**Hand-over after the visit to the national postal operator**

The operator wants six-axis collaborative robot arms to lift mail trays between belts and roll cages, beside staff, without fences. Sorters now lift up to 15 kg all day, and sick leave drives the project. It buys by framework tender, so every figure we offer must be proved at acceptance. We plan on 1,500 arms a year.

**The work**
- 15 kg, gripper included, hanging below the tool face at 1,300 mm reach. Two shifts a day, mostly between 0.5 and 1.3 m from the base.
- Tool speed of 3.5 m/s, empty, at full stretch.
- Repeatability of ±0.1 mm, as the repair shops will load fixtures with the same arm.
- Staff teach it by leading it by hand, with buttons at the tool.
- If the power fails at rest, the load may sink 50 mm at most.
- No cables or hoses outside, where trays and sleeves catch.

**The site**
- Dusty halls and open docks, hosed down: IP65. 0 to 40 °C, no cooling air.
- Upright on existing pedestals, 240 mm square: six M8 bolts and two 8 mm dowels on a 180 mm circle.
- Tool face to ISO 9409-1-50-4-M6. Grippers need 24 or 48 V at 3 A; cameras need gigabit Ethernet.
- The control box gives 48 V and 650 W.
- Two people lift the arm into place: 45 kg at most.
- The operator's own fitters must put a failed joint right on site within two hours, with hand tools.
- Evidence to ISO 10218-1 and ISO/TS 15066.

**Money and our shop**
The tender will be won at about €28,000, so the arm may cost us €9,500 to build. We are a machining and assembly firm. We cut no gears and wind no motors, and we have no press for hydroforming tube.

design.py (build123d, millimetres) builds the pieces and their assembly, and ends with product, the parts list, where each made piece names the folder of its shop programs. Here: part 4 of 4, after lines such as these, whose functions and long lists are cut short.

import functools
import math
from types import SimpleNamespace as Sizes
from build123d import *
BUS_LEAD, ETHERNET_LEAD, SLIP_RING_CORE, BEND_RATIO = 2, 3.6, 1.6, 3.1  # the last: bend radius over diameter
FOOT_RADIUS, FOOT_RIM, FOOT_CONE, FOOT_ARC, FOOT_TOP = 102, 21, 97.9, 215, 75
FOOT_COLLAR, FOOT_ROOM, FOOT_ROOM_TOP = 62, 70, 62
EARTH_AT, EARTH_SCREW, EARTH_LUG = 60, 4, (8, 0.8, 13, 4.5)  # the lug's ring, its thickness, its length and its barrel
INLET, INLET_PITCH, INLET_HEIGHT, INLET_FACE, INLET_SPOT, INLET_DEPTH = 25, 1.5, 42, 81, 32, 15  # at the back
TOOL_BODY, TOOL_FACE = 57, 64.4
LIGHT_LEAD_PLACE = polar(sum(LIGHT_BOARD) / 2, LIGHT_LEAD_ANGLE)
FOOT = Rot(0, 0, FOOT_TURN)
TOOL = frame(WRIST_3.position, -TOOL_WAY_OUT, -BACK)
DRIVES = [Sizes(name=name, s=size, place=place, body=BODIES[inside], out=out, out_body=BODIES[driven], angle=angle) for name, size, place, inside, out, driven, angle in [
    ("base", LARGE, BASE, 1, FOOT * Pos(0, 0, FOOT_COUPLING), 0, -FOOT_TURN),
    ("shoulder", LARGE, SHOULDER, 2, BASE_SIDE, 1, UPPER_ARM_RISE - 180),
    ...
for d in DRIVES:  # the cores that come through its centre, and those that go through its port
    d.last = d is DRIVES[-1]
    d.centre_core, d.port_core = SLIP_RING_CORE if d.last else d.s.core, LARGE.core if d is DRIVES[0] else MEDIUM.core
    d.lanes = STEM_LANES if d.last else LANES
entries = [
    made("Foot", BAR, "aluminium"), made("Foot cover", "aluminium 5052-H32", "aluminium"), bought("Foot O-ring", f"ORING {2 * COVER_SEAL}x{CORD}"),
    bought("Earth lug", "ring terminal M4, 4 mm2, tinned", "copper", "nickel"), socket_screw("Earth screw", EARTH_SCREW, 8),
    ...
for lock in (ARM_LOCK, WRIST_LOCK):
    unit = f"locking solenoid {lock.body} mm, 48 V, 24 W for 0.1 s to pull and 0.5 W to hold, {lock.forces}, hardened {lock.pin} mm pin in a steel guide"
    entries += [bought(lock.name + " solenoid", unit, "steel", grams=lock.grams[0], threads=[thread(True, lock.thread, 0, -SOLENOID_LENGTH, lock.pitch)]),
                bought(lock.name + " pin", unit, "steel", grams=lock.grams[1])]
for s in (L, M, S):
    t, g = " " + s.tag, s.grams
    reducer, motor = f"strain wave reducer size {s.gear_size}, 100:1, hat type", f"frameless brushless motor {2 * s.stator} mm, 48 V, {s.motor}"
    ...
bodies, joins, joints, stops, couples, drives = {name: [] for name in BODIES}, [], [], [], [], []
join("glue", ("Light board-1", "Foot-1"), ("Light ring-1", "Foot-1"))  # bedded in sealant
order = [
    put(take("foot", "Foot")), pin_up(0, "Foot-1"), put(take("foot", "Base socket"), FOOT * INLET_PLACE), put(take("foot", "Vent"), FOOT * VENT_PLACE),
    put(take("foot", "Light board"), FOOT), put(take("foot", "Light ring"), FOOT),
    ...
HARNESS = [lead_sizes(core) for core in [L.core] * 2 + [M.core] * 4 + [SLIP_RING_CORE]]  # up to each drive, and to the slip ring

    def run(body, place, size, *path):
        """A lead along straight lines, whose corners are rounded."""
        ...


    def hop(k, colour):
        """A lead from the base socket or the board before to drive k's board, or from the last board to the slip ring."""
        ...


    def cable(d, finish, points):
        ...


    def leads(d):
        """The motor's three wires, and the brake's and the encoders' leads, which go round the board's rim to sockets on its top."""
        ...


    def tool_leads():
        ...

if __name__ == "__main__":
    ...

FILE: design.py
    # Rails. 48 V, 14 A (25 A peak, at the control box's electronic fuse) and earth come to the base socket; the earth wire, 4 mm2, ends on a screw of its own in the foot.
    #   The box's two-channel stop slows the arm and cuts that rail, which drops every brake pin; its resistor takes the braking energy.
    #   The red and black cores (4 mm2 to the shoulder, 2.5 beyond) bear the 25 A all the way, from ring lug to ring lug on each board's two 50 A terminals; each thinner branch has a fuse on its board.
    #   The purple lead takes the RS-485 bus from board to board. A TVS array guards it at each board's plugs, and the tool's own bus at the signal socket's plug. Lugs and plugs pass through the cable tubes one by one.
    #   The blue lead takes the Ethernet, in one length of 100 ohm pairs, from the base socket to the slip ring, and from there to the data socket: it touches no board, and has four connectors.
    #   Each drive board makes 12 V, 0.3 A for its gates, 5 V for the read heads and 3.3 V for its two controllers.
    # Motors: three half bridges on the joint's board, by the orange wires (37 A peak in base and shoulder and 23 A in the elbow, on 50 A terminals; 10 A in the wrist, on a 10 A plug).
    # Encoders: by the grey leads, the motor's to the drive's controller and the output's to a second one, which checks speed and currents against the first and can cut the gates' supply.
    # Brakes: 48 V behind a 0.75 A fuse, by the red lead: 0.5 A for 0.1 s, while the motor eases the star off the pin, then pulsed down to 0.5 W; each controller has a switch in series.
    # Light ring: three 48 V strings of 15 mA, switched in the control box, from the base socket. They are blue only
    # Tool board: behind a 6.3 A fuse on the last drive board, and the slip ring. It switches 3 A (5 A peak), at 48 V through a 4 A fuse to the data socket, or at 24 V with a current limit to the signal socket,
    #   whose eight poles bear 1.5 A each: 1 and 2 RS-485 (1 also analogue in), 3 and 4 outputs, 5 +24 V, 6 and 7 inputs, 8 ground. For 3 A, poles 3 and 4 are switched to +24 V and ground; 3 and 5 have 2 A fuses.
    #   Its own 3.3 V come from the 48. A low-noise regulator feeds the six bridges and the converter's reference with 2.5 V, so that the inputs lie at 1.25 V, under the 1.5 V that gain 128 allows.
    cables = [
        *[cable(sizes[colour], colour, hop(k, colour)) for k, sizes in enumerate(HARNESS) for colour in ("red", "black", "purple")],
        cable(ETHERNET_LEAD, "blue", [point for k in range(len(HARNESS)) for point in hop(k, "blue")[k > 0:]]), *[lead for d in DRIVES for lead in leads(d)], *tool_leads(),
        cable(3.5, "yellow", run("foot", FOOT, 3.5, (8, INLET_FACE - INLET_DEPTH, INLET_HEIGHT), (8, 45, INLET_HEIGHT), *[(EARTH_AT - EARTH_LUG[2] - x, 0, FOOT_ROOM_TOP - EARTH_LUG[3] / 2 - 0.2) for x in (18, 0)])),
        cable(2.5, "grey", run("foot", FOOT, 2.5, (-8, INLET_FACE - INLET_DEPTH, INLET_HEIGHT), (-8, 44, INLET_HEIGHT), *[(LIGHT_LEAD_PLACE * Pos(0, 0, z)).position for z in (INLET_HEIGHT, FOOT_TOP)]))]

    def pose(seconds, *angles):
        return {"move": dict(zip((d.name for d in DRIVES), angles)), "seconds": seconds}

    product = {
        "name": "Six-axis collaborative robot arm", "yearly": 1500,
        "pieces": {name: entry for some in entries for name, entry in some.items()},
        "bodies": bodies, "joins": joins, "joints": joints, "stops": stops, "couples": couples, "drives": drives, "cables": cables, "order": order,
        "tools": [{"on": "Tool plate-1", "at": (TOOL * Pos(0, 0, -TOOL_FACE)).position, "payload_kg": 15}],
        "show": [{"light": True, "seconds": 0.2}, pose(1.2, -35, 40, 10, -5, 0, -170), pose(0.7, -35, 55, 0, -20, 0, -170), pose(0.6, -35, 35, 15, -15, 0, -170),
                 pose(1.6, 80, 35, 40, -30, 60, 195), pose(0.7, 80, 60, 30, -5, 0, 195), pose(1.4, 0, 0, 0, 0, 0, 0)],
        "carries": [{"on": ["Tool plate-1"], "newtons": 172}],
        "stands": False, "mounted": ["Foot-1"],
        "spec": {"grams": 40700, "volts": 48, "watts": 650, "ip": 65, "mates": [["Foot-1", "PCD 180"], ["Tool plate-1", "PCD 50"]]}}
